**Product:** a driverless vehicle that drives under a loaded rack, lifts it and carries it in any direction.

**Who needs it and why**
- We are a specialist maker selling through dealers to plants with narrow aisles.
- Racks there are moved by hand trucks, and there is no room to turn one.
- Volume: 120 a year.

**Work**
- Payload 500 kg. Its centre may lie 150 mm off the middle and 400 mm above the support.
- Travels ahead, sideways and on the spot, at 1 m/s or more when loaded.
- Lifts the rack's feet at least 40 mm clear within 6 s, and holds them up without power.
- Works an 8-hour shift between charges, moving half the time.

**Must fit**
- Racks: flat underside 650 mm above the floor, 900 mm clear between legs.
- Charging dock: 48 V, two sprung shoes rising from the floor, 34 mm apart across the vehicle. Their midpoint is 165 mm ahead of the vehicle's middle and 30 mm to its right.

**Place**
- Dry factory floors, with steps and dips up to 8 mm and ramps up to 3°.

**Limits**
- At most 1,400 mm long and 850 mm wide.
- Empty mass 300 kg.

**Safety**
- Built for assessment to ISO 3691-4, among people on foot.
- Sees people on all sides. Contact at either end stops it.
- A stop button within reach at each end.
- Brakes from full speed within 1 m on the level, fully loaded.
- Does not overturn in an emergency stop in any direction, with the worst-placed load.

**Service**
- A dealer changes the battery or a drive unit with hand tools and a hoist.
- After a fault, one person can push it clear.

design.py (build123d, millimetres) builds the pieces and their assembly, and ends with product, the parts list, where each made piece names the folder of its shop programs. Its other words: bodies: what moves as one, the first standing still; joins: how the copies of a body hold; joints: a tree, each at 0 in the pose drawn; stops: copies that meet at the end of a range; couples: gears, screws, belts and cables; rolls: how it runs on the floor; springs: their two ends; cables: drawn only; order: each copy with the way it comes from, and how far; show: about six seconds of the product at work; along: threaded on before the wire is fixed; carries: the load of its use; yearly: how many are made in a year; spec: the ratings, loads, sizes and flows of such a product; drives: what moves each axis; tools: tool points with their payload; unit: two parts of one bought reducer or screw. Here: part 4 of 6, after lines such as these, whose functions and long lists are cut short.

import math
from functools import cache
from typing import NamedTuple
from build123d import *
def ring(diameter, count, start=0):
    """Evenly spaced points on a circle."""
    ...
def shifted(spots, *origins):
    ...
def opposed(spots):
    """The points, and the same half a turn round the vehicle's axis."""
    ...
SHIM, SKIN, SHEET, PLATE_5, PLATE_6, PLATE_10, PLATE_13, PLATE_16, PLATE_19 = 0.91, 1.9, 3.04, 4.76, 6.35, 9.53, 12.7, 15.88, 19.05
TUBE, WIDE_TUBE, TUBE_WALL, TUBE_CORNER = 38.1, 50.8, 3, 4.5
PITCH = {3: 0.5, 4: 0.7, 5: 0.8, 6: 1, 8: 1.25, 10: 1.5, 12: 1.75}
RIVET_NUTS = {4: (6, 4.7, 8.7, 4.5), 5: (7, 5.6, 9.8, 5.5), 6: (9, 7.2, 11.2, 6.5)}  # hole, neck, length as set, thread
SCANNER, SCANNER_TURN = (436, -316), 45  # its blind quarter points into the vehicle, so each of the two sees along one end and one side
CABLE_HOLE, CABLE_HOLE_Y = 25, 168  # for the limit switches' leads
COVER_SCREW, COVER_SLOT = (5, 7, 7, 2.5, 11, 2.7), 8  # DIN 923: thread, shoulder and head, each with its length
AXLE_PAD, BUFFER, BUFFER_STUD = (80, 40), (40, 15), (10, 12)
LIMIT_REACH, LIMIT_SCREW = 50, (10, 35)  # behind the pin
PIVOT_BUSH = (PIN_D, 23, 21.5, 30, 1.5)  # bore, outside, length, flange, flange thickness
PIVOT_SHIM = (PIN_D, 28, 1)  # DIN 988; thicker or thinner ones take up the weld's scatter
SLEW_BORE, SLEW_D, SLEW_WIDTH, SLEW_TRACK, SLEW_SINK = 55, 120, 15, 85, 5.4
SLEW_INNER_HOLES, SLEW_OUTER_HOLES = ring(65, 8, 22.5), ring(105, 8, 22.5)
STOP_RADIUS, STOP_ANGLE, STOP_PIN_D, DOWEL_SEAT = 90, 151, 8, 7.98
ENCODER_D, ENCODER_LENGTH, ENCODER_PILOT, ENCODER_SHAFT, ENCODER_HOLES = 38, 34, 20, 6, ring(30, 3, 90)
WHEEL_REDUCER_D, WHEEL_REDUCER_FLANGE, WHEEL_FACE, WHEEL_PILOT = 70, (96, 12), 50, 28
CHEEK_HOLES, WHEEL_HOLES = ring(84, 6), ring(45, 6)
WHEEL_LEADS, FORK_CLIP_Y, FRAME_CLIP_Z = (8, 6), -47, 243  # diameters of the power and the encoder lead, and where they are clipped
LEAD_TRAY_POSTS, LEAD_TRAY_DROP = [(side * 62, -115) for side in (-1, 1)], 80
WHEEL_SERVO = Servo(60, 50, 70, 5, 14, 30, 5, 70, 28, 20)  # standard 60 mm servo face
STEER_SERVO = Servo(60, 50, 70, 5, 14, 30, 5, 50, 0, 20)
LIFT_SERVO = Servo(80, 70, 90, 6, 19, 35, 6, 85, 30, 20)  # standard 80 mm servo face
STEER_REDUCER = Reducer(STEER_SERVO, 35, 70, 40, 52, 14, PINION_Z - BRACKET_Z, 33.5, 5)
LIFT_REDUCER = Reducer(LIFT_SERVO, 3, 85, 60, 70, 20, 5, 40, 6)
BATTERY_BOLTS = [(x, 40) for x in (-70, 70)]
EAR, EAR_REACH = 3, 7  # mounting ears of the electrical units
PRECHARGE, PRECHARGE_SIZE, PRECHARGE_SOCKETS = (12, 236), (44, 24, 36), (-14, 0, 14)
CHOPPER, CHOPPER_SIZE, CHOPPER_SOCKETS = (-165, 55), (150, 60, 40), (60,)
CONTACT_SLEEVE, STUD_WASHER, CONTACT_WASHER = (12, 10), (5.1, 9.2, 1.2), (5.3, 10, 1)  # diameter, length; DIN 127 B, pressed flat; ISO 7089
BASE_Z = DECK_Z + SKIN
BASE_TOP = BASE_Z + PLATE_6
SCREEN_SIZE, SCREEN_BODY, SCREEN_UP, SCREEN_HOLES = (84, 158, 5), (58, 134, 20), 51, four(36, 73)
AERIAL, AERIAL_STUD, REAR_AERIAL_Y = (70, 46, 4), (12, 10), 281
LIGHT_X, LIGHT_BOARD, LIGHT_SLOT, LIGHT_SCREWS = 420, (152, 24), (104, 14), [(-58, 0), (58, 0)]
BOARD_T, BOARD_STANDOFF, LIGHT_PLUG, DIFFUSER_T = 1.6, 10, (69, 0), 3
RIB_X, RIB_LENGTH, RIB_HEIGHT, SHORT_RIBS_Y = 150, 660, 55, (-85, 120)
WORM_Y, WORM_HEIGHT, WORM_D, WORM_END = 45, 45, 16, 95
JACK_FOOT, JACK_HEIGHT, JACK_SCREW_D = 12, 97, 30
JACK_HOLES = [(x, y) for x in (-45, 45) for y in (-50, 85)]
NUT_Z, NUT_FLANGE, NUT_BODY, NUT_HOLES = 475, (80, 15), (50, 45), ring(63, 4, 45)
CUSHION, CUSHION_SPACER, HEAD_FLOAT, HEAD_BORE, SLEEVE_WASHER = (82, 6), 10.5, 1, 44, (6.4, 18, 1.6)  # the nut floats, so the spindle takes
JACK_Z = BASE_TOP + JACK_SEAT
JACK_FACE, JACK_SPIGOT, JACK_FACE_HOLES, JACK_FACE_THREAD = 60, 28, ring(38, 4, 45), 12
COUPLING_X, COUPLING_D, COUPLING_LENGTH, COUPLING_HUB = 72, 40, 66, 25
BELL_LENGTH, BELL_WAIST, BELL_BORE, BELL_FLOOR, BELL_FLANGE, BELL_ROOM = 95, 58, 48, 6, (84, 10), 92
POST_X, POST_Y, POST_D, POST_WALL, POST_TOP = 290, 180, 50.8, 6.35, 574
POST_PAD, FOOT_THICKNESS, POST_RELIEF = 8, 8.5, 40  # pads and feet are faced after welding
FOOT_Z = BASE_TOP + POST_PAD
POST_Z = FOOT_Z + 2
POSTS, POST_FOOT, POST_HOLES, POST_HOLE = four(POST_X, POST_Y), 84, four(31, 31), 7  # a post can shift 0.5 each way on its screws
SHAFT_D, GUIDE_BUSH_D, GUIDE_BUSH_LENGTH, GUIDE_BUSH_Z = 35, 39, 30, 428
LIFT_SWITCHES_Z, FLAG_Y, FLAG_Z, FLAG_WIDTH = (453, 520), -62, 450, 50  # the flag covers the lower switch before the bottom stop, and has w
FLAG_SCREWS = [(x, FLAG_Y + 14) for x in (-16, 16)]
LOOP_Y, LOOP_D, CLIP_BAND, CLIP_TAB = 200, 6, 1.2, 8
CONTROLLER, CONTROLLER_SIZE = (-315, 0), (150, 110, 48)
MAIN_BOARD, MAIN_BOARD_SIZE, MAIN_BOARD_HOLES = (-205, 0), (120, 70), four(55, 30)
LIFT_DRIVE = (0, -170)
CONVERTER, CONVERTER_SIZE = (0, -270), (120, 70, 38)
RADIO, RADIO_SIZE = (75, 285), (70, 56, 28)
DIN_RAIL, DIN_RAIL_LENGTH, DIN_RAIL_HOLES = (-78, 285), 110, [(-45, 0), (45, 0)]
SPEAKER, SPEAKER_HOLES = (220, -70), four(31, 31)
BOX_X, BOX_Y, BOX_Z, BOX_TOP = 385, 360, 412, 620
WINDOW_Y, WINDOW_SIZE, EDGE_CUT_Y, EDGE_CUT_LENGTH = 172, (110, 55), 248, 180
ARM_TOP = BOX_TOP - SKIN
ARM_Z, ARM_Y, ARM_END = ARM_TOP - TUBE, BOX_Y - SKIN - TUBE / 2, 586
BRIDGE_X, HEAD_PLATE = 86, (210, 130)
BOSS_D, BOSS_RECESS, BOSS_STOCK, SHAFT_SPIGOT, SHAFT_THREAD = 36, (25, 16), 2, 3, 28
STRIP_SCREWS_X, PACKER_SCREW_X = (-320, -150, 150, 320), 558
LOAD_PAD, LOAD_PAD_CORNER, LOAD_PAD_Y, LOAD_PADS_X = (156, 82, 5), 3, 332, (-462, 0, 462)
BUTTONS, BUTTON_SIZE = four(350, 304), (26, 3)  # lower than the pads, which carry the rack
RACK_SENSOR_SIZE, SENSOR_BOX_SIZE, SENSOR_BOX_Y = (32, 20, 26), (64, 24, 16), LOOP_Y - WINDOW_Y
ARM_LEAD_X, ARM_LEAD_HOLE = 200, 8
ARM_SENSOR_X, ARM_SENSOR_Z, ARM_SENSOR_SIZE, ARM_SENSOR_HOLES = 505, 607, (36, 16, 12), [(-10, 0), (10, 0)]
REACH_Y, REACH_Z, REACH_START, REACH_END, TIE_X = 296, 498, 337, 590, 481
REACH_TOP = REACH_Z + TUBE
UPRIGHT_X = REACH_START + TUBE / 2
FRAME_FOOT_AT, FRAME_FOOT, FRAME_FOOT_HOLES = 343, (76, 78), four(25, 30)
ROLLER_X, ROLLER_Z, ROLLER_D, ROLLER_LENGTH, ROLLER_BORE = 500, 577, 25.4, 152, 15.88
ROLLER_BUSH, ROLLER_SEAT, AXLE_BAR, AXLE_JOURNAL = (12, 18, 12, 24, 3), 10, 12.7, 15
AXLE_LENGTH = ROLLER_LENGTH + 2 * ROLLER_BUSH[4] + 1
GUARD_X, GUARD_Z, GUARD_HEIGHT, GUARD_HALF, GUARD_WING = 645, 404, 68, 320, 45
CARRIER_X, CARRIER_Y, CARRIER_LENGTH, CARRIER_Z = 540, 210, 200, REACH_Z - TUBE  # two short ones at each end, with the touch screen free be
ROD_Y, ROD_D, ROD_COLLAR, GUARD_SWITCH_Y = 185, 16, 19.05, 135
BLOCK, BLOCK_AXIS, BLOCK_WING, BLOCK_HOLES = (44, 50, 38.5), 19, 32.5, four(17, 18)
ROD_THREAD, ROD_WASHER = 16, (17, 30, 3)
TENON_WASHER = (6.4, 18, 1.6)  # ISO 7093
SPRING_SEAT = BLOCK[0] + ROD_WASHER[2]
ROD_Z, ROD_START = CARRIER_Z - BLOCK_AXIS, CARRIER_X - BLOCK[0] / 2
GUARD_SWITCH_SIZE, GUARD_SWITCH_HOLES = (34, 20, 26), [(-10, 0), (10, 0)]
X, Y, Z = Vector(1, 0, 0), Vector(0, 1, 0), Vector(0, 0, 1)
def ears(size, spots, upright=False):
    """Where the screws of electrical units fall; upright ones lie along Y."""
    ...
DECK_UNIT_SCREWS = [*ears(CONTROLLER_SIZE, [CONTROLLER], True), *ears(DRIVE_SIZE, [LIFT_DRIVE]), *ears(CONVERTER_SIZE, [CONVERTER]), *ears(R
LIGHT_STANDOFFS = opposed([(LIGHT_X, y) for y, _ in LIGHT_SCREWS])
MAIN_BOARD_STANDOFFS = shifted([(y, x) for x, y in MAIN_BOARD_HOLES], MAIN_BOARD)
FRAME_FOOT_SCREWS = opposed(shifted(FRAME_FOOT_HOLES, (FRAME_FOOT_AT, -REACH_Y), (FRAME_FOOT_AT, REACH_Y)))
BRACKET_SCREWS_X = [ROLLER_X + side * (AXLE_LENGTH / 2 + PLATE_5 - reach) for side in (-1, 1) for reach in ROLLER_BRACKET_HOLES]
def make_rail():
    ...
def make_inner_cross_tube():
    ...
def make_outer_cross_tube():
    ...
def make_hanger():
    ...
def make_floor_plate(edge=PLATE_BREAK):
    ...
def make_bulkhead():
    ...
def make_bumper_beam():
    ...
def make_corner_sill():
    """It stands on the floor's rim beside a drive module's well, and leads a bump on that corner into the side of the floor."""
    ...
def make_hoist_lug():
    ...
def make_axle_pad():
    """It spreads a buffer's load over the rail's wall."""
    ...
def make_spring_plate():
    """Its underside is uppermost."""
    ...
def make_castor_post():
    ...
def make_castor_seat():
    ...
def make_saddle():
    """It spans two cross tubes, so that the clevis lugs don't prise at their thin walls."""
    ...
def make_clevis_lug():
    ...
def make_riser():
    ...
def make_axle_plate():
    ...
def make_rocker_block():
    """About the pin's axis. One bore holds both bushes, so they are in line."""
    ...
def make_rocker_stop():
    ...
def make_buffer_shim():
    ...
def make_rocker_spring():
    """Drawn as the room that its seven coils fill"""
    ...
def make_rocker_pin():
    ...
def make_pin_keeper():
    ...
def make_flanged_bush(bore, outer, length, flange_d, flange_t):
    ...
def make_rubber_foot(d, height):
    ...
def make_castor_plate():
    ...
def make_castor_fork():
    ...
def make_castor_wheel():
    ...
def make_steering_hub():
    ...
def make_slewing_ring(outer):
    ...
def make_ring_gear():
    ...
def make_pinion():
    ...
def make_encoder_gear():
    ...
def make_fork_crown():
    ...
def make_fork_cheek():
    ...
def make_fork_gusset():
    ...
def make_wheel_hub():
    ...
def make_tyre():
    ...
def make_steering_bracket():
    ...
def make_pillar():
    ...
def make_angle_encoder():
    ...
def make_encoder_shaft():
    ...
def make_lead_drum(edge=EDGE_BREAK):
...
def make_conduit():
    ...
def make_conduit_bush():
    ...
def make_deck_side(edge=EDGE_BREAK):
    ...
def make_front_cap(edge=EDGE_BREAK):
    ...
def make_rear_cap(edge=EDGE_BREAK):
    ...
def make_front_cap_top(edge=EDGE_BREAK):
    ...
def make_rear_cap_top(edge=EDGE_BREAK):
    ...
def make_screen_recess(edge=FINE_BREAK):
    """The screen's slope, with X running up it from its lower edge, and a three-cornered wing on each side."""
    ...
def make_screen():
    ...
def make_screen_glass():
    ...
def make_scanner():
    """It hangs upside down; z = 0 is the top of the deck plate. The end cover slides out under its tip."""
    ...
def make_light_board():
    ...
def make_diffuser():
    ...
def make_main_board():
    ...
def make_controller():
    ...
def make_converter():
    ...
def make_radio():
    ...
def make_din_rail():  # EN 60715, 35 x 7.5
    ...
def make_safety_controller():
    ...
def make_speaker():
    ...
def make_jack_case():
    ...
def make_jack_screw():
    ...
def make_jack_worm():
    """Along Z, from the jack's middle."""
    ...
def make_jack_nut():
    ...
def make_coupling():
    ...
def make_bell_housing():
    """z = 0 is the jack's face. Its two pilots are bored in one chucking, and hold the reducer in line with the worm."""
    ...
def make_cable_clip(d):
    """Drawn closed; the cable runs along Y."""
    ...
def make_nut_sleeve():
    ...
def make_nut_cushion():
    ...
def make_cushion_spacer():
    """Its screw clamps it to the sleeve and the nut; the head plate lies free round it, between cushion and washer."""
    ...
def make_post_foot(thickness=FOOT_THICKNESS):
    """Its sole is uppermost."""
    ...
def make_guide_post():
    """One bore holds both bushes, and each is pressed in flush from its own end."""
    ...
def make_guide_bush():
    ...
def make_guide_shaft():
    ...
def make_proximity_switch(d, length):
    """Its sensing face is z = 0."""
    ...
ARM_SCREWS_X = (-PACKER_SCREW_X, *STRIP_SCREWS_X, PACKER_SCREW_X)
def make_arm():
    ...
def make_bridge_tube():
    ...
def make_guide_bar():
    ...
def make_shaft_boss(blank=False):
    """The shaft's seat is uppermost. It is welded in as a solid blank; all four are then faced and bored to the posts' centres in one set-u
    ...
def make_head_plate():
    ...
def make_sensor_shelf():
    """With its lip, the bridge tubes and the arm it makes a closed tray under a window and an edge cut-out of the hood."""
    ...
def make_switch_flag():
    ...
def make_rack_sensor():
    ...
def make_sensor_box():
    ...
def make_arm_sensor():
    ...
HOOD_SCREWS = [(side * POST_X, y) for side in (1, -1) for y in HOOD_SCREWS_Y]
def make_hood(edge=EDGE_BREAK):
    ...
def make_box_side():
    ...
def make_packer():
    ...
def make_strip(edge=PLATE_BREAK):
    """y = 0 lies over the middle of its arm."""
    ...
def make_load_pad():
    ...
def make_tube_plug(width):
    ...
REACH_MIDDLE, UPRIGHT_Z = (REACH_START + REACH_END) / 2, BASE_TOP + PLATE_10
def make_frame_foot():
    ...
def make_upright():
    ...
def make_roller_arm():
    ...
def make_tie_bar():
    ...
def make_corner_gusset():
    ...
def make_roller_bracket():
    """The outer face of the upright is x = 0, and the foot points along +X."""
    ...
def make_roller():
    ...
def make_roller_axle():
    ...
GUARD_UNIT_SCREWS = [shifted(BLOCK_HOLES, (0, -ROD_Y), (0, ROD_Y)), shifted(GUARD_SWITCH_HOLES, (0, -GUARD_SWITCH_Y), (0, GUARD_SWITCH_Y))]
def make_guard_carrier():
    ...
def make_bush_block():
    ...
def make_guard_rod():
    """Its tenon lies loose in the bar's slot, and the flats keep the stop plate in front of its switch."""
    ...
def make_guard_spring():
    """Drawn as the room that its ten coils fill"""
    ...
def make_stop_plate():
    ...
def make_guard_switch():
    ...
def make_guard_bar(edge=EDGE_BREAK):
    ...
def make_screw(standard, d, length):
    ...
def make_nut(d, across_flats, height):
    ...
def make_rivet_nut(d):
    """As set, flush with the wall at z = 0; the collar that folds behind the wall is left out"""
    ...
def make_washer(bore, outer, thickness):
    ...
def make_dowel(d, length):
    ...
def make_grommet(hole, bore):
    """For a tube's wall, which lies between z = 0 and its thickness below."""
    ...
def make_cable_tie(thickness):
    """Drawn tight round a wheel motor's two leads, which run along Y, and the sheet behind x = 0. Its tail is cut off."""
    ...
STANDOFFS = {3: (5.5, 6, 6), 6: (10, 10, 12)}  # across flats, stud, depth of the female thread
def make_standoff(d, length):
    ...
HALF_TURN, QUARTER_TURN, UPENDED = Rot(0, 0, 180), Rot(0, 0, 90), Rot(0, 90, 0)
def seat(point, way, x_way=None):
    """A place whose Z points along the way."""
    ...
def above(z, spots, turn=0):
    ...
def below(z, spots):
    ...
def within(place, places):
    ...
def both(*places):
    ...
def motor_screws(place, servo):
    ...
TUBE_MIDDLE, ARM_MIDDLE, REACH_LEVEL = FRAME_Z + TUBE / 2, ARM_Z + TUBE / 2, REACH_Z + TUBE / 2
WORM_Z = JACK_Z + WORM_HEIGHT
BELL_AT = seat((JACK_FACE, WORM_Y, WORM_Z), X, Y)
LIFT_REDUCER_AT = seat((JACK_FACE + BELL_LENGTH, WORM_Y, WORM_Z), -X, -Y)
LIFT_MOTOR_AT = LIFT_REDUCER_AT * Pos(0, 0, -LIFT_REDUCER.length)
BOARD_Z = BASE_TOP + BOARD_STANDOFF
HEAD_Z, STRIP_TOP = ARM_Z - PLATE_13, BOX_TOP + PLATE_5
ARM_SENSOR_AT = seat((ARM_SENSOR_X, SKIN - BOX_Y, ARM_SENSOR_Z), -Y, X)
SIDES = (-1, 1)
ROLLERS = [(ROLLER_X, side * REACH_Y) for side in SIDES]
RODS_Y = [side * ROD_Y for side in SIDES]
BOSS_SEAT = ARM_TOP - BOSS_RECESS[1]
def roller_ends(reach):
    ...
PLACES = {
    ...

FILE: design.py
    "Scanner": both(*above(BASE_TOP, [SCANNER], SCANNER_TURN)),
    "Light board": both(seat((LIGHT_X, 0, BOARD_Z + BOARD_T), -Z, Y)),
    "Diffuser": both(Pos(LIGHT_X, 0, BASE_Z - DIFFUSER_T) * QUARTER_TURN),
    "Main board": above(BOARD_Z, [MAIN_BOARD], 90),
    "Board standoff": above(BASE_TOP, [*LIGHT_STANDOFFS, *MAIN_BOARD_STANDOFFS]),
    "Board screw": above(BOARD_Z + BOARD_T, [*LIGHT_STANDOFFS, *MAIN_BOARD_STANDOFFS]),
    "Vehicle controller": above(BASE_TOP, [CONTROLLER], 90),
    "Lift servo drive": above(BASE_TOP, [LIFT_DRIVE]),
    "Converter": above(BASE_TOP, [CONVERTER]),
    "Wireless unit": above(BASE_TOP, [RADIO]),
    "Speaker": above(BASE_TOP, [SPEAKER]),
    "Deck unit screw": above(BASE_TOP + EAR, DECK_UNIT_SCREWS),
    "DIN rail": above(BASE_TOP, [DIN_RAIL]),
    "DIN rail screw": above(BASE_TOP + 1, shifted(DIN_RAIL_HOLES, DIN_RAIL)),
    "Safety controller": above(BASE_TOP, [DIN_RAIL]),
    # Lift
    "Jack case": [Pos(0, 0, JACK_Z)],
    "Jack spindle": [Pos(0, 0, JACK_Z)],
    "Jack worm": [seat((0, WORM_Y, WORM_Z), X, -Y)],
    "Jack nut": [Pos(0, 0, NUT_Z)],
    "Jack washer": above(JACK_Z + JACK_FOOT, JACK_HOLES),
    "Jack foot screw": above(JACK_Z + JACK_FOOT + 2.5, JACK_HOLES),
    "Coupling": [seat((COUPLING_X, WORM_Y, WORM_Z), X, -Y)],
    "Bell housing": [BELL_AT],
    "Bell housing screw": within(BELL_AT, above(BELL_FLOOR, JACK_FACE_HOLES)),
    "Lift reducer case": [LIFT_REDUCER_AT],
    "Lift reducer output": [LIFT_REDUCER_AT],
    "Lift reducer input": [LIFT_MOTOR_AT],
    "Lift reducer screw": within(LIFT_REDUCER_AT, above(BELL_FLANGE[1], ring(LIFT_REDUCER.circle, 4, 45))),
    **{f"Lift motor {part}": [LIFT_MOTOR_AT] for part in ("stator", "rotor", "brake", "encoder")},
    "Lift motor screw": motor_screws(LIFT_MOTOR_AT, LIFT_SERVO),
    "Lift limit switch": [seat((0, FLAG_Y - 2, z), -Y) for z in LIFT_SWITCHES_Z],
    "Lift switch nut": [seat((0, SHORT_RIBS_Y[0] - PLATE_6 / 2, z), -Y) for z in LIFT_SWITCHES_Z],
    "Post foot": below(FOOT_Z + FOOT_THICKNESS, POSTS),
    "Guide post": above(POST_Z, POSTS),
    "Post screw": above(FOOT_Z + FOOT_THICKNESS, shifted(POST_HOLES, *POSTS)),
    "Guide bush": [*below(GUIDE_BUSH_Z + GUIDE_BUSH_LENGTH, POSTS), *above(POST_TOP - GUIDE_BUSH_LENGTH, POSTS)],
    # Moving top
    "Guide shaft": above(POST_TOP + SHAFT_SPIGOT, POSTS),
    "Shaft washer": above(BOSS_SEAT, POSTS),
    "Shaft screw": above(BOSS_SEAT + 2.5, POSTS),
    "Nut sleeve": [Pos(0, 0, NUT_Z + NUT_FLANGE[1])],
    "Nut cushion": [Pos(0, 0, HEAD_Z - CUSHION[1])],
    "Cushion spacer": above(HEAD_Z - CUSHION[1], NUT_HOLES),
    "Sleeve washer": above(ARM_Z, NUT_HOLES),
    "Sleeve screw": above(ARM_Z + SLEEVE_WASHER[2], NUT_HOLES),
    "Arm": both(Pos(0, -ARM_Y, ARM_MIDDLE)),
    "Arm rivet nut": both(*above(ARM_TOP, [(x, -ARM_Y) for x in ARM_SCREWS_X])),
    "Bridge tube": both(Pos(BRIDGE_X, 0, ARM_MIDDLE) * QUARTER_TURN),
    "Guide bar": both(Pos(POST_X, 0, ARM_MIDDLE) * QUARTER_TURN),
    "Shaft boss": below(ARM_TOP, POSTS),
    "Head plate": [Pos(0, 0, HEAD_Z)],
    "Sensor shelf": both(Pos(0, WINDOW_Y, ARM_Z - SHEET)),
    "Rack sensor": both(Pos(0, WINDOW_Y, ARM_Z)),
    "Rack sensor screw": both(*above(ARM_Z + EAR, ears(RACK_SENSOR_SIZE, [(0, WINDOW_Y)]))),
    "Sensor box": below(ARM_Z - SHEET, [(0, WINDOW_Y + SENSOR_BOX_Y)]),
    "Sensor box screw": below(ARM_Z - SHEET - EAR, ears(SENSOR_BOX_SIZE, [(0, WINDOW_Y + SENSOR_BOX_Y)])),
    "Switch flag": [Pos(0, FLAG_Y, HEAD_Z)],
    "Flag screw": below(HEAD_Z - SHEET, FLAG_SCREWS),
    "Arm sensor": both(ARM_SENSOR_AT),
    "Arm sensor screw": both(*within(ARM_SENSOR_AT, above(ARM_SENSOR_SIZE[2], ARM_SENSOR_HOLES))),
    "Arm grommet": both(seat((ARM_LEAD_X, TUBE / 2 - ARM_Y, ARM_SENSOR_Z), Y)),
    "Hood rivet nut": above(ARM_TOP, HOOD_SCREWS),
    "Hood": [Pos(0, 0, BOX_Z)],
    "Hood screw": above(BOX_TOP, HOOD_SCREWS),
    "Box side": both(HALF_TURN * Pos(0, 0, BOX_Z)),
    "Packer": both(Pos(PACKER_SCREW_X, -ARM_Y, ARM_TOP), Pos(-PACKER_SCREW_X, -ARM_Y, ARM_TOP) * HALF_TURN),
    "Strip": both(HALF_TURN * Pos(0, ARM_Y, BOX_TOP)),
    "Strip screw": both(*above(STRIP_TOP, [(x, -ARM_Y) for x in ARM_SCREWS_X])),
    "Load pad": both(*above(STRIP_TOP, [(x, -LOAD_PAD_Y) for x in LOAD_PADS_X])),
    "Rubber button": below(STRIP_TOP, BUTTONS),
    "Arm plug": both(*(seat((end * ARM_END, -ARM_Y, ARM_MIDDLE), X * end, Y) for end in SIDES)),
    # Roller frames and guard
    "Frame foot": both(*above(BASE_TOP, [(FRAME_FOOT_AT, side * REACH_Y) for side in SIDES])),
    "Frame foot screw": above(UPRIGHT_Z, FRAME_FOOT_SCREWS),
    "Upright": both(*(Pos(UPRIGHT_X, side * REACH_Y, (UPRIGHT_Z + REACH_Z) / 2) * UPENDED for side in SIDES)),
    "Roller arm": both(*above(REACH_LEVEL, [(REACH_MIDDLE, side * REACH_Y) for side in SIDES])),
    "Roller arm plug": both(*(seat((REACH_END, side * REACH_Y, REACH_LEVEL), X, Y) for side in SIDES)),
    "Bracket rivet nut": both(*above(REACH_TOP, [(x, y) for _, y in ROLLERS for x in BRACKET_SCREWS_X])),
    "Tie bar": both(Pos(TIE_X, 0, REACH_LEVEL) * QUARTER_TURN),
    "Corner gusset": both(*(Location((TIE_X + TUBE / 2, side * (REACH_Y - TUBE / 2), REACH_TOP - TUBE_CORNER - PLATE_6), (0, 0, turn)) for side, turn in ((-1, 0), (1, -90)))),
    "Roller bracket": both(*(Location((x + end * (AXLE_LENGTH / 2 + PLATE_5), y, REACH_TOP), (0, 0, turn)) for x, y in ROLLERS for end, turn in ((-1, 0), (1, 180)))),
    "Roller bracket screw": both(*above(REACH_TOP + PLATE_5, [(x, y) for _, y in ROLLERS for x in BRACKET_SCREWS_X])),
    "Roller": both(*(seat((x, y, ROLLER_Z), X) for x, y in ROLLERS)),
    "Roller axle": both(*(seat((x, y, ROLLER_Z), X) for x, y in ROLLERS)),
    "Roller bush": roller_ends(ROLLER_LENGTH / 2),
    "Roller bolt": roller_ends(AXLE_LENGTH / 2 + PLATE_5),
    "Guard carrier": both(*(Pos(CARRIER_X, side * CARRIER_Y, CARRIER_Z + TUBE / 2) * Rot(0, 0, 90 * side) for side in SIDES)),
    "Carrier plug": both(*(seat((CARRIER_X, side * CARRIER_Y + end * CARRIER_LENGTH / 2, CARRIER_Z + TUBE / 2), Y * end, X) for side in SIDES for end in SIDES)),
    "Carrier rivet nut": below(CARRIER_Z, opposed(shifted(sorted([*GUARD_UNIT_SCREWS[0], *GUARD_UNIT_SCREWS[1]], key=lambda spot: spot[1]), (CARRIER_X, 0)))),  # carrier by carrier
    "Bush block": both(*below(CARRIER_Z, [(CARRIER_X, y) for y in RODS_Y])),
    "Bush block screw": both(*below(CARRIER_Z - BLOCK_WING, shifted(GUARD_UNIT_SCREWS[0], (CARRIER_X, 0)))),
    "Guard switch": both(*below(CARRIER_Z, [(CARRIER_X, side * GUARD_SWITCH_Y) for side in SIDES])),
    "Guard switch screw": both(*below(CARRIER_Z - GUARD_SWITCH_SIZE[2], shifted(GUARD_UNIT_SCREWS[1], (CARRIER_X, 0)))),
    "Guard rod": both(*(seat((ROD_START, y, ROD_Z), X, Y) for y in RODS_Y)),
    "Guard washer": both(*(seat((ROD_START + BLOCK[0], y, ROD_Z), X) for y in RODS_Y)),
    "Guard spring": both(*(seat((ROD_START + SPRING_SEAT, y, ROD_Z), X) for y in RODS_Y)),
    "Stop plate": both(*(seat((ROD_START, side * ROD_Y, ROD_Z), -X, Y * -side) for side in SIDES)),
    "Stop plate screw": both(*(seat((ROD_START - SHEET, y, ROD_Z), -X) for y in RODS_Y)),
    "Guard bar": both(Pos(0, 0, GUARD_Z)),
    "Tenon washer": both(*(seat((GUARD_X, y, ROD_Z), X) for y in RODS_Y)),
    "Guard screw": both(*(seat((GUARD_X + TENON_WASHER[2], y, ROD_Z), X) for y in RODS_Y)),
}

# Cap screws are class 12.9. All screws of the rockers, castors, drive modules, charging contacts, lift, rollers and guard go in with thread locker.
CAP, BUTTON, SUNK, HEX, SET = "ISO4762", "ISO7380", "ISO10642", "ISO4017", "ISO4026"
SCREWS = {
    "Rocker block screw": (SUNK, 10, 25), "Rocker limit screw": (HEX, *LIMIT_SCREW), "Keeper screw": (CAP, 8, 16), "Castor screw": (CAP, 10, 16),
    "Hub screw": (CAP, 5, 30), "Slewing ring screw": (CAP, 5, 20), "Crown screw": (CAP, 8, 30), "Pillar screw": (CAP, 6, 55),
    "Wheel reducer screw": (CAP, 6, 25), "Wheel screw": (CAP, 6, 20), "Wheel motor screw": (CAP, 5, 16),
    "Steering reducer screw": (BUTTON, 5, 16), "Steering motor screw": (CAP, 5, 16), "Pinion screw": (CAP, 5, 12),
    "Angle encoder screw": (BUTTON, 3, 12), "Encoder set screw": (SET, 4, 8), "Fork clip screw": (BUTTON, 4, 10), "Frame clip screw": (BUTTON, 4, 8),
    "Lead drum screw": (BUTTON, 4, 10), "Lead tray screw": (BUTTON, 6, 12),
    "Tray screw": (CAP, 6, 8), "Retainer screw": (BUTTON, 5, 10), "Battery screw": (BUTTON, 6, 12), "Electrical plate screw": (BUTTON, 5, 12), "Power unit screw": (CAP, 4, 8),
    "Floor unit screw": (CAP, 4, 8), "Charging block screw": (BUTTON, 5, 12), "Contact screw": (SUNK, 5, 20), "Contact stud": (SUNK, 5, 25),
    "Side panel screw": (BUTTON, 5, 8), "Panel top screw": (BUTTON, 4, 12), "Shoulder screw": (BUTTON, 4, 12), "Bumper screw": (CAP, 6, 12),
    "Deck screw": (CAP, 12, 25), "Deck skin screw": (BUTTON, 5, 8), "Screen screw": (BUTTON, 3, 6), "Board screw": (BUTTON, 3, 6),
    "Deck unit screw": (CAP, 4, 8), "DIN rail screw": (BUTTON, 4, 6), "Cable clip screw": (BUTTON, 4, 10),
    "Jack foot screw": (CAP, 12, 30), "Bell housing screw": (CAP, 5, 16), "Lift reducer screw": (CAP, 6, 20), "Lift motor screw": (CAP, 6, 16), "Post screw": (CAP, 6, 16),
    "Shaft screw": (CAP, 12, 50), "Sleeve screw": (CAP, 6, 110), "Rack sensor screw": (CAP, 3, 6), "Sensor box screw": (CAP, 3, 6), "Flag screw": (BUTTON, 5, 12),
    "Arm sensor screw": (CAP, 3, 16), "Hood screw": (BUTTON, 5, 12), "Strip screw": (SUNK, 5, 16),
    "Frame foot screw": (CAP, 6, 16), "Roller bracket screw": (CAP, 6, 16), "Roller bolt": (HEX, 8, 16),
    "Bush block screw": (CAP, 4, 45), "Guard switch screw": (CAP, 4, 35), "Stop plate screw": (CAP, 8, 16), "Guard screw": (BUTTON, 6, 16),
}


def placed(name, piece):
    return [place * piece for place in PLACES[name]]


def screws(name):
    return placed(name, make_screw(*SCREWS[name]))


if __name__ == "__main__":
    assembly = Compound(children=[
        *placed("Rail", make_rail()),  # Rail
        *placed("Inner cross tube", make_inner_cross_tube()),  # Inner cross tube
        *placed("Outer cross tube", make_outer_cross_tube()),  # Outer cross tube
        *placed("Hanger", make_hanger()),  # Hanger
        *placed("Bulkhead", make_bulkhead()),  # Bulkhead
        *placed("Floor plate", make_floor_plate()),  # Floor plate
        *placed("Bumper beam", make_bumper_beam()),  # Bumper beam
        *placed("Corner sill", make_corner_sill()),  # Corner sill
        *placed("Hoist lug", make_hoist_lug()),  # Hoist lug
        *placed("Axle pad", make_axle_pad()),  # Axle pad
        *placed("Spring plate", make_spring_plate()),  # Spring plate
        *placed("Saddle", make_saddle()),  # Saddle
        *placed("Clevis lug", make_clevis_lug()),  # Clevis lug
        *placed("Castor post", make_castor_post()),  # Castor post
        *placed("Castor seat", make_castor_seat()),  # Castor seat
        *placed("Riser", make_riser()),  # Riser
        *placed("Frame rivet nut", make_rivet_nut(4)),  # Frame rivet nut

        *placed("Frame grommet", make_grommet(CABLE_HOLE, 19)),  # Frame grommet
        *placed("Axle plate", make_axle_plate()),  # Axle plate
        *placed("Rocker block", make_rocker_block()),  # Rocker block
        *screws("Rocker block screw"),  # Rocker block screw
        *placed("Pivot bush", make_flanged_bush(*PIVOT_BUSH)),  # Pivot bush
        *placed("Pivot shim", make_washer(*PIVOT_SHIM)),  # Pivot shim
        *placed("Rocker pin", make_rocker_pin()),  # Rocker pin
        *placed("Pin keeper", make_pin_keeper()),  # Pin keeper
        *screws("Keeper screw"),  # Keeper screw
        *placed("Buffer shim", make_buffer_shim()),  # Buffer shim
        *placed("Rocker stop", make_rocker_stop()),  # Rocker stop
        *placed("Rocker spring", make_rocker_spring()),  # Rocker spring
        *screws("Rocker limit screw"),  # Rocker limit screw
        *placed("Rocker limit nut", make_nut(10, 16, 8.4)),  # Rocker limit nut
        *placed("Castor plate", make_castor_plate()),  # Castor plate
        *placed("Castor fork", make_castor_fork()),  # Castor fork
        *placed("Castor wheel", make_castor_wheel()),  # Castor wheel
        *screws("Castor screw"),  # Castor screw
        *placed("Steering hub", make_steering_hub()),  # Steering hub
        *screws("Hub screw"),  # Hub screw
        *placed("Slewing inner ring", make_slewing_ring(outer=False)),  # Slewing inner ring
        *placed("Slewing outer ring", make_slewing_ring(outer=True)),  # Slewing outer ring
        *screws("Slewing ring screw"),  # Slewing ring screw
        *placed("Ring gear", make_ring_gear()),  # Ring gear
        *placed("Stop pin", make_dowel(STOP_PIN_D, 24)),  # Stop pin
        *placed("Hard stop", make_dowel(STOP_PIN_D, 24)),  # Hard stop
        *placed("Steering limit switch", make_proximity_switch(8, 30)),  # Steering limit switch
        *placed("Limit switch nut", make_nut(8, 13, 4)),  # Limit switch nut
        *placed("Fork crown", make_fork_crown()),  # Fork crown
        *placed("Crown dowel", make_dowel(STOP_PIN_D, 24)),  # Crown dowel
        *screws("Crown screw"),  # Crown screw
        *placed("Fork cheek", make_fork_cheek()),  # Fork cheek
        *placed("Fork gusset", make_fork_gusset()),  # Fork gusset
        *placed("Wheel reducer case", make_wheel_reducer_case()),  # Wheel reducer case
        *placed("Wheel reducer output", make_wheel_reducer_output()),  # Wheel reducer output
        *placed("Wheel reducer input", make_reducer_input(WHEEL_SERVO)),  # Wheel reducer input
        *screws("Wheel reducer screw"),  # Wheel reducer screw
        *placed("Wheel hub", make_wheel_hub()),  # Wheel hub
        *placed("Tyre", make_tyre()),  # Tyre
        *screws("Wheel screw"),  # Wheel screw
        *placed("Wheel motor stator", make_servo_stator(WHEEL_SERVO)),  # Wheel motor stator
        *placed("Wheel motor rotor", make_servo_rotor(WHEEL_SERVO)),  # Wheel motor rotor
        *placed("Wheel motor brake", make_servo_brake(WHEEL_SERVO)),  # Wheel motor brake
        *placed("Wheel motor encoder", make_servo_encoder(WHEEL_SERVO)),  # Wheel motor encoder
        *screws("Wheel motor screw"),  # Wheel motor screw
        *placed("Power lead clip", make_cable_clip(WHEEL_LEADS[0])),  # Power lead clip
        *placed("Encoder lead clip", make_cable_clip(WHEEL_LEADS[1])),  # Encoder lead clip
        *screws("Fork clip screw"),  # Fork clip screw
        *screws("Frame clip screw"),  # Frame clip screw
        *placed("Lead drum", make_lead_drum()),  # Lead drum
        *screws("Lead drum screw"),  # Lead drum screw
        *placed("Drum tie", make_cable_tie(SKIN)),  # Drum tie
        *placed("Lead tray", make_lead_tray()),  # Lead tray
        *placed("Lead tray standoff", make_standoff(6, LEAD_TRAY_DROP)),  # Lead tray standoff
        *screws("Lead tray screw"),  # Lead tray screw
        *placed("Tray tie", make_cable_tie(SHEET)),  # Tray tie
        *placed("Steering bracket", make_steering_bracket()),  # Steering bracket
        *placed("Pillar", make_pillar()),  # Pillar
        *screws("Pillar screw"),  # Pillar screw
        *placed("Steering reducer case", make_reducer_case(STEER_REDUCER)),  # Steering reducer case
        *placed("Steering reducer output", make_reducer_output(STEER_REDUCER)),  # Steering reducer output
        *placed("Steering reducer input", make_reducer_input(STEER_SERVO)),  # Steering reducer input
        *screws("Steering reducer screw"),  # Steering reducer screw
        *placed("Steering motor stator", make_servo_stator(STEER_SERVO)),  # Steering motor stator
        *placed("Steering motor rotor", make_servo_rotor(STEER_SERVO)),  # Steering motor rotor
        *placed("Steering motor encoder", make_servo_encoder(STEER_SERVO)),  # Steering motor encoder
        *screws("Steering motor screw"),  # Steering motor screw
        *placed("Pinion", make_pinion()),  # Pinion
        *placed("Pinion washer", make_washer(5.3, 20, 1.2)),  # Pinion washer
        *screws("Pinion screw"),  # Pinion screw
        *placed("Angle encoder", make_angle_encoder()),  # Angle encoder
        *placed("Angle encoder shaft", make_encoder_shaft()),  # Angle encoder shaft
        *screws("Angle encoder screw"),  # Angle encoder screw
        *placed("Encoder gear", make_encoder_gear()),  # Encoder gear
        *screws("Encoder set screw"),  # Encoder set screw
        *placed("Battery tray", make_battery_tray()),  # Battery tray
        *screws("Tray screw"),  # Tray screw
        *placed("Battery", make_battery()),  # Battery
        *placed("Battery retainer", make_battery_retainer()),  # Battery retainer
        *screws("Retainer screw"),  # Retainer screw
        *screws("Battery screw"),  # Battery screw
        *placed("Electrical plate", make_electrical_plate()),  # Electrical plate
        *screws("Electrical plate screw"),  # Electrical plate screw
        *placed("Servo drive", make_servo_drive()),  # Servo drive
        *placed("Contactor", make_contactor()),  # Contactor
        *placed("Charging contactor", make_contactor()),  # Charging contactor
        *placed("Precharge unit", make_unit(PRECHARGE_SIZE, PRECHARGE_SOCKETS)),  # Precharge unit
        *placed("Main fuse", make_fuse_holder()),  # Main fuse
        *placed("Distribution block", make_distribution_block()),  # Distribution block
        *screws("Power unit screw"),  # Power unit screw
        *placed("Brake chopper", make_unit(CHOPPER_SIZE, CHOPPER_SOCKETS)),  # Brake chopper
        *placed("Wake-up fuse", make_fuse_holder()),  # Wake-up fuse
        *screws("Floor unit screw"),  # Floor unit screw
        *placed("Charging block", make_charging_block()),  # Charging block
        *screws("Charging block screw"),  # Charging block screw
        *placed("Charging contact", make_charging_contact()),  # Charging contact
        *screws("Contact screw"),  # Contact screw
        *placed("Contact washer", make_washer(*CONTACT_WASHER)),  # Contact washer
        *placed("Contact nut", make_nut(5, 8, 4.7)),  # Contact nut
        *screws("Contact stud"),  # Contact stud
        *placed("Contact sleeve", make_contact_sleeve()),  # Contact sleeve
        *placed("Cable lug", make_cable_lug()),  # Cable lug
        *placed("Stud washer", make_washer(*STUD_WASHER)),  # Stud washer
        *placed("Stud nut", make_nut(5, 8, 4.7)),  # Stud nut
        *placed("Side panel", make_side_panel()),  # Side panel
        *placed("Grip plate", make_grip_plate()),  # Grip plate
        *placed("Grip pocket", make_grip_pocket()),  # Grip pocket
        *screws("Side panel screw"),  # Side panel screw
        *screws("Panel top screw"),  # Panel top screw
        *placed("Front cover", make_front_cover()),  # Front cover
        *placed("Rear cover", make_rear_cover()),  # Rear cover
        *placed("Cover top", make_cover_top()),  # Cover top
        *placed("Cover screw", make_cover_screw()),  # Cover screw
        *placed("Shoulder sheet", make_shoulder_sheet()),  # Shoulder sheet
        *screws("Shoulder screw"),  # Shoulder screw
        *placed("Bumper carrier", make_bumper_carrier()),  # Bumper carrier
        *placed("Safety edge", make_safety_edge()),  # Safety edge
        *screws("Bumper screw"),  # Bumper screw
        *placed("Switch plate", make_switch_plate()),  # Switch plate
        *placed("Isolator body", make_isolator_body()),  # Isolator body
        *placed("Isolator spindle", make_isolator_spindle()),  # Isolator spindle
        *placed("Isolator nut", make_nut(22, 27, 4)),  # Isolator nut
        *placed("Isolator knob", make_isolator_knob()),  # Isolator knob
        *placed("Service port", make_service_port()),  # Service port
        *placed("Service port nut", make_nut(16, 19, 3)),  # Service port nut
        *placed("Lamp bezel", make_lamp_bezel()),  # Lamp bezel
        *placed("Lamp lens", make_lamp_lens()),  # Lamp lens
        *placed("Lamp nut", make_nut(12, 15, 2.5)),  # Lamp nut
        *placed("Deck plate", make_deck_plate()),  # Deck plate
        *screws("Deck screw"),  # Deck screw
        *placed("Cross rib", make_cross_rib()),  # Cross rib
        *placed("Motor rib", make_motor_rib()),  # Motor rib
        *placed("Switch rib", make_switch_rib()),  # Switch rib
        *placed("Short rib", make_short_rib()),  # Short rib
        *placed("Jack pad", make_jack_pad()),  # Jack pad
        *placed("Post pad", make_post_pad()),  # Post pad
        *placed("Cross bearer", make_cross_bearer()),  # Cross bearer
        *placed("Long bearer", make_long_bearer()),  # Long bearer
        *placed("Conduit", make_conduit()),  # Conduit
        *placed("Conduit bush", make_conduit_bush()),  # Conduit bush
        *placed("Cable clip", make_cable_clip(LOOP_D)),  # Cable clip
        *screws("Cable clip screw"),  # Cable clip screw
        *placed("Deck side", make_deck_side()),  # Deck side
        *placed("Front cap", make_front_cap()),  # Front cap
        *placed("Rear cap", make_rear_cap()),  # Rear cap
        *placed("Front cap top", make_front_cap_top()),  # Front cap top
        *placed("Rear cap top", make_rear_cap_top()),  # Rear cap top
        *screws("Deck skin screw"),  # Deck skin screw
        *placed("Screen recess", make_screen_recess()),  # Screen recess
        *placed("Touch screen", make_screen()),  # Touch screen
        *placed("Screen glass", make_screen_glass()),  # Screen glass
        *screws("Screen screw"),  # Screen screw
        *placed("Stop button body", make_stop_body()),  # Stop button body
        *placed("Stop button head", make_stop_head()),  # Stop button head
        *placed("Stop button contacts", make_stop_contacts()),  # Stop button contacts
        *placed("Stop button nut", make_nut(22, 27, 6)),  # Stop button nut
        *placed("Front aerial", make_aerial()),  # Front aerial
        *placed("Rear aerial", make_aerial()),  # Rear aerial
        *placed("Aerial nut", make_nut(12, 18, 6)),  # Aerial nut
        *placed("Scanner", make_scanner()),  # Scanner
        *placed("Light board", make_light_board()),  # Light board
        *placed("Diffuser", make_diffuser()),  # Diffuser
        *placed("Main board", make_main_board()),  # Main board
        *placed("Board standoff", make_standoff(3, BOARD_STANDOFF)),  # Board standoff
        *screws("Board screw"),  # Board screw
        *placed("Vehicle controller", make_controller()),  # Vehicle controller
        *placed("Lift servo drive", make_servo_drive()),  # Lift servo drive
        *placed("Converter", make_converter()),  # Converter
        *placed("Wireless unit", make_radio()),  # Wireless unit
        *placed("Speaker", make_speaker()),  # Speaker
        *screws("Deck unit screw"),  # Deck unit screw
        *placed("DIN rail", make_din_rail()),  # DIN rail
        *screws("DIN rail screw"),  # DIN rail screw
        *placed("Safety controller", make_safety_controller()),  # Safety controller
        *placed("Jack case", make_jack_case()),  # Jack case
        *placed("Jack spindle", make_jack_screw()),  # Jack spindle
        *placed("Jack worm", make_jack_worm()),  # Jack worm
        *placed("Jack nut", make_jack_nut()),  # Jack nut
        *placed("Jack washer", make_washer(13, 24, 2.5)),  # Jack washer
        *screws("Jack foot screw"),  # Jack foot screw
        *placed("Coupling", make_coupling()),  # Coupling
        *placed("Bell housing", make_bell_housing()),  # Bell housing
        *screws("Bell housing screw"),  # Bell housing screw
        *placed("Lift reducer case", make_reducer_case(LIFT_REDUCER)),  # Lift reducer case
        *placed("Lift reducer output", make_reducer_output(LIFT_REDUCER)),  # Lift reducer output
        *placed("Lift reducer input", make_reducer_input(LIFT_SERVO)),  # Lift reducer input
        *screws("Lift reducer screw"),  # Lift reducer screw
        *placed("Lift motor stator", make_servo_stator(LIFT_SERVO)),  # Lift motor stator
        *placed("Lift motor rotor", make_servo_rotor(LIFT_SERVO)),  # Lift motor rotor
        *placed("Lift motor brake", make_servo_brake(LIFT_SERVO)),  # Lift motor brake
        *placed("Lift motor encoder", make_servo_encoder(LIFT_SERVO)),  # Lift motor encoder
        *screws("Lift motor screw"),  # Lift motor screw
        *placed("Lift limit switch", make_proximity_switch(12, 50)),  # Lift limit switch
        *placed("Lift switch nut", make_nut(12, 18, 6)),  # Lift switch nut
        *placed("Post foot", make_post_foot()),  # Post foot
        *placed("Guide post", make_guide_post()),  # Guide post
        *screws("Post screw"),  # Post screw
        *placed("Guide bush", make_guide_bush()),  # Guide bush
        *placed("Guide shaft", make_guide_shaft()),  # Guide shaft
        *placed("Shaft washer", make_washer(13, 24, 2.5)),  # Shaft washer
        *screws("Shaft screw"),  # Shaft screw
        *placed("Nut sleeve", make_nut_sleeve()),  # Nut sleeve
        *placed("Nut cushion", make_nut_cushion()),  # Nut cushion
        *placed("Cushion spacer", make_cushion_spacer()),  # Cushion spacer
        *placed("Sleeve washer", make_washer(*SLEEVE_WASHER)),  # Sleeve washer
        *screws("Sleeve screw"),  # Sleeve screw
        *placed("Arm", make_arm()),  # Arm
        *placed("Arm rivet nut", make_rivet_nut(5)),  # Arm rivet nut
        *placed("Bridge tube", make_bridge_tube()),  # Bridge tube
        *placed("Guide bar", make_guide_bar()),  # Guide bar
        *placed("Shaft boss", make_shaft_boss()),  # Shaft boss
        *placed("Head plate", make_head_plate()),  # Head plate
        *placed("Sensor shelf", make_sensor_shelf()),  # Sensor shelf
        *placed("Rack sensor", make_rack_sensor()),  # Rack sensor
        *screws("Rack sensor screw"),  # Rack sensor screw
        *placed("Sensor box", make_sensor_box()),  # Sensor box
        *screws("Sensor box screw"),  # Sensor box screw
        *placed("Switch flag", make_switch_flag()),  # Switch flag
        *screws("Flag screw"),  # Flag screw
        *placed("Arm sensor", make_arm_sensor()),  # Arm sensor
        *screws("Arm sensor screw"),  # Arm sensor screw
        *placed("Arm grommet", make_grommet(ARM_LEAD_HOLE, 5)),  # Arm grommet
        *placed("Hood rivet nut", make_rivet_nut(5)),  # Hood rivet nut
        *placed("Hood", make_hood()),  # Hood
        *screws("Hood screw"),  # Hood screw
        *placed("Box side", make_box_side()),  # Box side
        *placed("Packer", make_packer()),  # Packer
        *placed("Strip", make_strip()),  # Strip
        *screws("Strip screw"),  # Strip screw
        *placed("Load pad", make_load_pad()),  # Load pad
        *placed("Rubber button", make_rubber_foot(*BUTTON_SIZE)),  # Rubber button
        *placed("Arm plug", make_tube_plug(TUBE)),  # Arm plug
        *placed("Frame foot", make_frame_foot()),  # Frame foot
        *screws("Frame foot screw"),  # Frame foot screw
        *placed("Upright", make_upright()),  # Upright
        *placed("Roller arm", make_roller_arm()),  # Roller arm
        *placed("Roller arm plug", make_tube_plug(TUBE)),  # Roller arm plug
        *placed("Bracket rivet nut", make_rivet_nut(6)),  # Bracket rivet nut
        *placed("Tie bar", make_tie_bar()),  # Tie bar
        *placed("Corner gusset", make_corner_gusset()),  # Corner gusset
        *placed("Roller bracket", make_roller_bracket()),  # Roller bracket
        *screws("Roller bracket screw"),  # Roller bracket screw
        *placed("Roller", make_roller()),  # Roller
        *placed("Roller axle", make_roller_axle()),  # Roller axle
        *placed("Roller bush", make_flanged_bush(*ROLLER_BUSH)),  # Roller bush
        *screws("Roller bolt"),  # Roller bolt
        *placed("Guard carrier", make_guard_carrier()),  # Guard carrier
        *placed("Carrier plug", make_tube_plug(WIDE_TUBE)),  # Carrier plug
        *placed("Carrier rivet nut", make_rivet_nut(4)),  # Carrier rivet nut
        *placed("Bush block", make_bush_block()),  # Bush block
        *screws("Bush block screw"),  # Bush block screw
        *placed("Guard switch", make_guard_switch()),  # Guard switch
        *screws("Guard switch screw"),  # Guard switch screw
        *placed("Guard rod", make_guard_rod()),  # Guard rod
        *placed("Guard washer", make_washer(*ROD_WASHER)),  # Guard washer
        *placed("Guard spring", make_guard_spring()),  # Guard spring
        *placed("Stop plate", make_stop_plate()),  # Stop plate
        *screws("Stop plate screw"),  # Stop plate screw
        *placed("Guard bar", make_guard_bar()),  # Guard bar
        *placed("Tenon washer", make_washer(*TENON_WASHER)),  # Tenon washer
        *screws("Guard screw"),  # Guard screw
    ])


# ======== The pieces, and what they are made of

STEEL, YELLOW, BLACK, ZINC = "mild steel S235", "#e3bf1c paint", "#1e2022 paint", "zinc steel"
FRONT, REAR = 0, 1


def made(material, finish, *names):
    return {name: {"folder": name.lower().replace(" ", "_"), "material": material, "finish": finish} for name in names}


def bought(name, material, finish, grams, threads=()):
    return {"bought": name, "material": material, "finish": finish, "grams": grams, **({"threads": list(threads)} if threads else {})}


def threads(d, start, end, spots=((0, 0),), pitch=None, male=False):
    return [{"male": male, "d": d, "pitch": pitch or PITCH[d], "from": [x, y, start], "to": [x, y, end]} for x, y in spots]


def servo_pieces(prefix, name, grams):
    finishes = {"stator": "#26282b paint", "rotor": "ground steel", "brake": "aluminium", "encoder": "black plastic"}
    return {f"{prefix} {part}": bought(name, "pa6" if part == "encoder" else "steel", finishes[part], mass) for part, mass in grams.items()}


def motor_threads(servo, z):
    return threads(servo.screw, z, z + 11, ring(servo.circle, 4, 45))


def reducer_pieces(prefix, reducer, grams):
    name = f"planetary reducer {reducer.motor.flange} mm, {reducer.ratio}:1, keyed {reducer.shaft} mm shaft"
    return {
        f"{prefix} case": bought(name, "steel", "aluminium", grams[0], [*motor_threads(reducer.motor, -reducer.length), *threads(reducer.motor.screw, 0, -12, ring(reducer.circle, 4, 45))]),
        f"{prefix} output": bought(name, "steel", "ground steel", grams[1], threads(5, reducer.tip, reducer.tip - 13)),
        f"{prefix} input": bought(name, "steel", "ground steel", grams[2]),
    }


def standoff(d, length, grams):
    across_flats, stud, depth = STANDOFFS[d]
    name = f"brass hexagon spacer M{d} x {length} with a stud of {stud}"
    return bought(name, "brass", "brass", grams, [*threads(d, 0, -stud, male=True), *threads(d, length, length - depth)])


def rivet_nut(d, grams):
    _, _, length, thread = RIVET_NUTS[d]
    return bought(f"blind rivet nut M{d}, small countersunk head, for a wall of 3", "zinc steel", ZINC, grams, threads(d, thread - length, -length))


def composite_bush(name, grams):
    return bought(name, "mild steel strip with sintered bronze and PTFE lining", "tin-plated steel", grams)


def cable_clip(d, grams):
    return bought(f"nylon P-clip {d} mm, 10 wide, M4, black", "pa6", "black plastic", grams)


SLEWING_RING = "sealed crossed roller ring RU85, 55 x 120 x 15, static 29.5 kN"
WHEEL_REDUCER = "planetary wheel reducer 20:1, sealed output bearings for 675 kg"
CASTOR = "heavy swivel castor, top plate 140 x 110, 125 x 50 polyurethane on cast iron, 550 kg"
ANGLE_ENCODER = "multi-turn absolute safety encoder 38 mm, 14 + 12 bit, 24 V 1 W"
JACK = "worm gearbox screw jack 25 kN, 6:1, lead screw Tr30x6 with travelling bronze nut, faced for a motor flange"
ISOLATOR = "two-pole battery isolator switch 60 V 100 A with two detents (run, off)"
PORT = "hybrid panel socket M12, Y-coded, Ethernet and four signal pins"
LAMP = "red LED pilot lamp for a 12 mm hole, 24 V 0.5 W"
STOP_BUTTON = "latching emergency stop button for a 22 mm hole, 2 NC, 24 V 3 A"
SCREEN = "touch screen 6.2 inch, 24 V 6 W"
FLAT_AERIAL = "flat wireless LAN aerial 70 x 46 for metal walls, M12 stud, with lead"
DRIVE_KIND = "24 V logic and sensor supply, CANopen Safety, safe torque off and safe brake output"
WAIST_SCREWS = ("Panel top screw", "Shoulder screw")  # low painted heads, as the skin is too thin to countersink

PIECES = {
    **made(STEEL, BLACK, "Rail", "Inner cross tube", "Outer cross tube", "Hanger", "Bulkhead", "Floor plate", "Bumper beam", "Corner sill", "Hoist lug", "Axle pad", "Spring plate", "Saddle", "Clevis lug", "Castor post", "Castor seat", "Riser"),
    **made(STEEL, ZINC, "Axle plate", "Rocker block", "Pin keeper", "Fork crown", "Fork cheek", "Fork gusset", "Steering bracket", "Battery tray", "Battery retainer", "Switch flag", "Stop plate"),
    **made("steel DC01", ZINC, "Buffer shim"),
    **made("steel C45", ZINC, "Steering hub", "Wheel hub"),
    **made("alloy steel 42CrMo4", "blackened steel", "Ring gear", "Pinion"),
    **made("steel C45", "chrome", "Rocker pin", "Roller", "Guard rod"),
    **made("free-cutting steel 11SMnPb30", ZINC, "Pillar", "Cushion spacer", "Roller axle"),
    **made("aluminium 6061-T6", "aluminium", "Nut sleeve", "Bell housing"),
    **made("brass C360", "brass", "Encoder gear", "Contact sleeve"),
    **made("aluminium 5052-H32", "aluminium", "Electrical plate"),
    **made("phenolic laminate", "black plastic", "Charging block"),
    **made("copper", "copper", "Charging contact"),
    **made("steel DC01", YELLOW, "Side panel", "Grip plate", "Front cover", "Rear cover", "Cover top", "Shoulder sheet", "Hood", "Box side"),
    **made("steel DC01", BLACK, "Grip pocket", "Switch plate", "Deck side", "Front cap", "Rear cap", "Front cap top", "Rear cap top", "Screen recess", "Packer"),
    **made(STEEL, BLACK, "Bumper carrier", "Deck plate", "Cross rib", "Motor rib", "Switch rib", "Short rib", "Jack pad", "Post pad", "Cross bearer", "Long bearer", "Conduit", "Post foot", "Guide post"),
    **made(STEEL, BLACK, "Arm", "Bridge tube", "Guide bar", "Shaft boss", "Head plate", "Sensor shelf", "Strip"),
    **made(STEEL, BLACK, "Frame foot", "Upright", "Roller arm", "Tie bar", "Corner gusset", "Roller bracket", "Guard carrier"),
    **made("structural steel S355", BLACK, "Guard bar"),
    **made("rubber NBR", "black rubber", "Load pad", "Nut cushion"),
    **made("acrylic", "#e83ce0 plastic", "Diffuser"),
    **made("FR4", "green", "Main board", "Light board"),
    **made("stainless steel 304", "stainless steel", "Guard spring"),
    **made("spring steel", BLACK, "Rocker spring"),
    **made("steel DC01", ZINC, "Lead drum"),
    **made("aluminium 5052-H32", "aluminium", "Lead tray"),
    **{name: {"bought": f"{standard} M{d}x{length}", **({"finish": YELLOW} if name in WAIST_SCREWS else {})} for name, (standard, d, length) in SCREWS.items()},
    **{name: {"bought": "{} M{}x{} with thread lock".format(*SCREWS[name])} for name in ("Lead drum screw", "Lead tray screw")},
    **{name: bought(f"hardened dowel pin {STOP_PIN_D} m6 x 24, steel, ISO 8734", "hardened steel, 60 HRC", "ground steel", 9.47) for name in ("Stop pin", "Hard stop", "Crown dowel")},
    "Limit switch nut": {"bought": "ISO4035 M8x1"},
    "Lift switch nut": {"bought": "ISO4035 M12x1"},
    "Rocker limit nut": {"bought": "ISO4032 M10"},
    "Contact nut": {"bought": "ISO4032 M5"},
    "Stud nut": {"bought": "ISO4032 M5"},
    "Contact washer": {"bought": "ISO7089 M5"},
    "Aerial nut": {"bought": "ISO4035 M12x1"},
    "Shaft washer": {"bought": "ISO7089 M12"},
    "Jack washer": {"bought": "ISO7089 M12"},
    "Guard washer": {"bought": "ISO7089 M16"},
    "Frame rivet nut": rivet_nut(4, 1.1),
    "Carrier rivet nut": rivet_nut(4, 1.1),
    "Arm rivet nut": rivet_nut(5, 1.6),
    "Hood rivet nut": rivet_nut(5, 1.6),
    "Bracket rivet nut": rivet_nut(6, 3.4),
    "Rocker stop": bought("polyurethane buffer 40 x 15, 90 Shore A, one stud M10 x 12, 3 kN/mm, 8 kN", "polyurethane", "black rubber", 50, threads(BUFFER_STUD[0], 0, -BUFFER_STUD[1], male=True)),
    "Rubber button": {"bought": "FOOT {}x{}".format(*BUTTON_SIZE), "finish": "black rubber"},
    "Pinion washer": bought("large or penny washer M5, 20 x 1.2, zinc steel", "mild steel", ZINC, 2.75),
    "Sleeve washer": bought("large or penny washer ISO7093 M6, 18 x 1.6, zinc steel", "mild steel", ZINC, 2.79),
    "Tenon washer": bought("large or penny washer ISO7093 M6, 18 x 1.6, blackened steel", "mild steel", "blackened steel", 2.79),
    "Stud washer": bought("spring lock washer M5, DIN 127 B, 5.1 x 9.2 x 1.2", "zinc steel", ZINC, 0.364),
    "Pivot shim": bought("shim ring 20 x 28 x 1, steel, DIN 988", "steel strip, cold rolled", "steel", 2.368),
    "Cover screw": bought("slotted shoulder screw DIN 923 M5 x 2.5", "zinc steel", YELLOW, 3.5, threads(COVER_SCREW[0], 0, -COVER_SCREW[1], male=True)),
    "Board standoff": standoff(3, BOARD_STANDOFF, 2.2),
    "Lead tray standoff": standoff(6, LEAD_TRAY_DROP, 58),
    "Pivot bush": composite_bush("flanged composite bush {} x {} x {}, flange {}".format(*PIVOT_BUSH), 19.62),
    "Roller bush": bought("flanged sintered bush {} x {} x {}, flange {} x {}".format(*ROLLER_BUSH), "sintered bronze SINT-A50, oil-soaked", "bronze, brass-coloured", 15),
    "Castor plate": bought(CASTOR, "zinc steel", ZINC, 820),
    "Castor fork": bought(CASTOR, "zinc steel", ZINC, 1000),
    "Castor wheel": bought(CASTOR, "polyurethane on cast iron", "#b5482a plastic", 1800),
    "Slewing outer ring": bought(SLEWING_RING, "bearing steel", "ground steel", 631),
    "Slewing inner ring": bought(SLEWING_RING, "bearing steel", "ground steel", 369, threads(5, SLEW_WIDTH, 0, SLEW_INNER_HOLES)),
    "Tyre": bought("press-on polyurethane tyre on a steel band 150 x 50 x 120, 550 kg", "polyurethane on steel", "#b5482a plastic", 800),
    "Wheel reducer case": bought(WHEEL_REDUCER, "steel", "blackened steel", 1050, motor_threads(WHEEL_SERVO, -WHEEL_REDUCER_FLANGE[1])),
    "Wheel reducer output": bought(WHEEL_REDUCER, "steel", "ground steel", 600, threads(6, WHEEL_FACE, WHEEL_FACE - 12, WHEEL_HOLES)),
    "Wheel reducer input": bought(WHEEL_REDUCER, "steel", "ground steel", 100),
    **reducer_pieces("Steering reducer", STEER_REDUCER, (750, 300, 100)),
    **reducer_pieces("Lift reducer", LIFT_REDUCER, (1400, 750, 150)),
    **servo_pieces("Wheel motor", "servo motor 48 V 400 W, 1.27 N m at 3000 rpm, with 1 N m brake for emergency stops (+40% at most) and magnetic safety encoder, IP54", {"stator": 850, "rotor": 350, "brake": 400, "encoder": 70}),
    **servo_pieces("Steering motor", "compact servo motor 48 V 200 W, 0.637 N m at 3000 rpm, with magnetic encoder, IP54", {"stator": 530, "rotor": 230, "encoder": 70}),
    **servo_pieces("Lift motor", "servo motor 48 V 750 W, 2.39 N m at 3000 rpm, with 4 N m brake and magnetic encoder, IP54", {"stator": 1750, "rotor": 750, "brake": 700, "encoder": 100}),
    "Angle encoder": bought(ANGLE_ENCODER, "aluminium", "aluminium", 95, threads(3, 0, -7, ENCODER_HOLES)),
    "Angle encoder shaft": bought(ANGLE_ENCODER, "stainless steel", "ground steel", 10),
    "Steering limit switch": bought("inductive proximity switch M8 x 30, 24 V", "brass", "nickel", 12, threads(8, 0, 30, pitch=1, male=True)),
    "Lift limit switch": bought("inductive safety sensor M12 x 50, two channels, PL d, 24 V", "brass", "nickel", 30, threads(12, 0, 50, pitch=1, male=True)),
    "Battery": bought("lithium iron phosphate battery 51.2 V 40 Ah, 100 A, with protection, thermistor and CAN bus", "steel", "#2f5d9e paint", 25000, [{"male": False, "d": 6, "pitch": 1, "from": [x, 0, z], "to": [x, 12, z]} for x, z in BATTERY_BOLTS]),
    "Servo drive": bought(f"servo drive 48 V, 15 A, 45 A peak, {DRIVE_KIND}", "aluminium", "#33363a paint", 480),
    "Lift servo drive": bought(f"servo drive 48 V, 25 A, 70 A peak, {DRIVE_KIND}", "aluminium", "#33363a paint", 520),
    **{name: bought("DC contactor 100 A with mirror contact, coil 24 V with suppressor", "pa6", "grey plastic", 220) for name in ("Contactor", "Charging contactor")},
    "Precharge unit": bought("precharge unit 60 V with a 22 ohm resistor and a relay, coil 24 V", "pa6", "black plastic", 70),
    "Brake chopper": bought("brake chopper 60 V with a 2.2 ohm resistor, 1.6 kW for 2 s", "aluminium", "aluminium", 620),
    "Wake-up fuse": bought("bolted fuse 80 V 7.5 A in its holder, studs for 100 A", "pa6", "black plastic", 100),
    "Main fuse": bought("bolted fuse 80 V 100 A in its holder", "pa6", "black plastic", 110),
    "Distribution block": bought("distribution block 125 A with permanent, switched and minus bars and branch fuses", "pa6", "#3b6fb6 plastic", 170),
    "Safety edge": bought("safety contact edge 60 x 20, two channels, made to length with two sealed screw wells", "rubber EPDM", "black rubber", 650),
    "Isolator body": bought(ISOLATOR, "pa6", "black plastic", 180, threads(22, 0, ISOLATOR_NECK, pitch=1.5, male=True)),
    "Isolator spindle": bought(ISOLATOR, "zinc steel", ZINC, 13),
    "Isolator nut": bought(ISOLATOR, "brass, nickel plated", "nickel", 8, threads(22, 0, 4, pitch=1.5)),
    "Isolator knob": bought(ISOLATOR, "pa6", "grey plastic", 12),
    "Service port": bought(PORT, "brass, nickel plated", "nickel", 20, threads(16, 0, -18, pitch=1.5, male=True)),
    "Service port nut": bought(PORT, "brass, nickel plated", "nickel", 2.8, threads(16, 0, 3, pitch=1.5)),
    "Lamp bezel": bought(LAMP, "brass, nickel-plated", "nickel", 12, threads(12, 0, -22, pitch=1, male=True)),
    "Lamp lens": bought(LAMP, "pc", "red plastic", 0.2),
    "Lamp nut": bought(LAMP, "brass, nickel-plated", "nickel", 1.7, threads(12, 0, 2.5, pitch=1)),
    "Stop button body": bought(STOP_BUTTON, "pa6", "black plastic", 14, threads(22, -0.5, -13, pitch=1.5, male=True)),
    "Stop button head": bought(STOP_BUTTON, "pa6", "red plastic", 14),
    "Stop button nut": bought(STOP_BUTTON, "pa6", "grey plastic", 4, threads(22, 0, 6, pitch=1.5)),
    "Stop button contacts": bought(STOP_BUTTON, "pa6", "grey plastic", 28),
    "Touch screen": bought(SCREEN, "aluminium", "black plastic", 330, threads(3, 0, SCREEN_SIZE[2] - 0.4, SCREEN_HOLES)),
    "Screen glass": bought(SCREEN, "glass", "#2b3f6b plastic", 25),
    "Scanner": bought("safety laser scanner 270 degrees, protective field 4 m or more, with 16 switchable field sets, 24 V 4 W", "aluminium", "black plastic", 600),
    "Vehicle controller": bought("vehicle controller with laser navigation, CANopen and I/O, 24 V 15 W", "aluminium", "aluminium", 900),
    "Converter": bought("DC-DC converter 48 V to 24 V 150 W, two inputs through diodes, two fused outputs", "aluminium", "aluminium", 480),
    "Wireless unit": bought("wireless LAN client 24 V 4 W", "aluminium", "#33363a paint", 200),
    **{name: bought(FLAT_AERIAL, "abs", finish, 30, threads(AERIAL_STUD[0], 0, -AERIAL_STUD[1], pitch=1, male=True)) for name, finish in (("Front aerial", "black plastic"), ("Rear aerial", "#8d9690 plastic"))},
    "Speaker": bought("voice alarm speaker 24 V 5 W", "abs", "black plastic", 160),
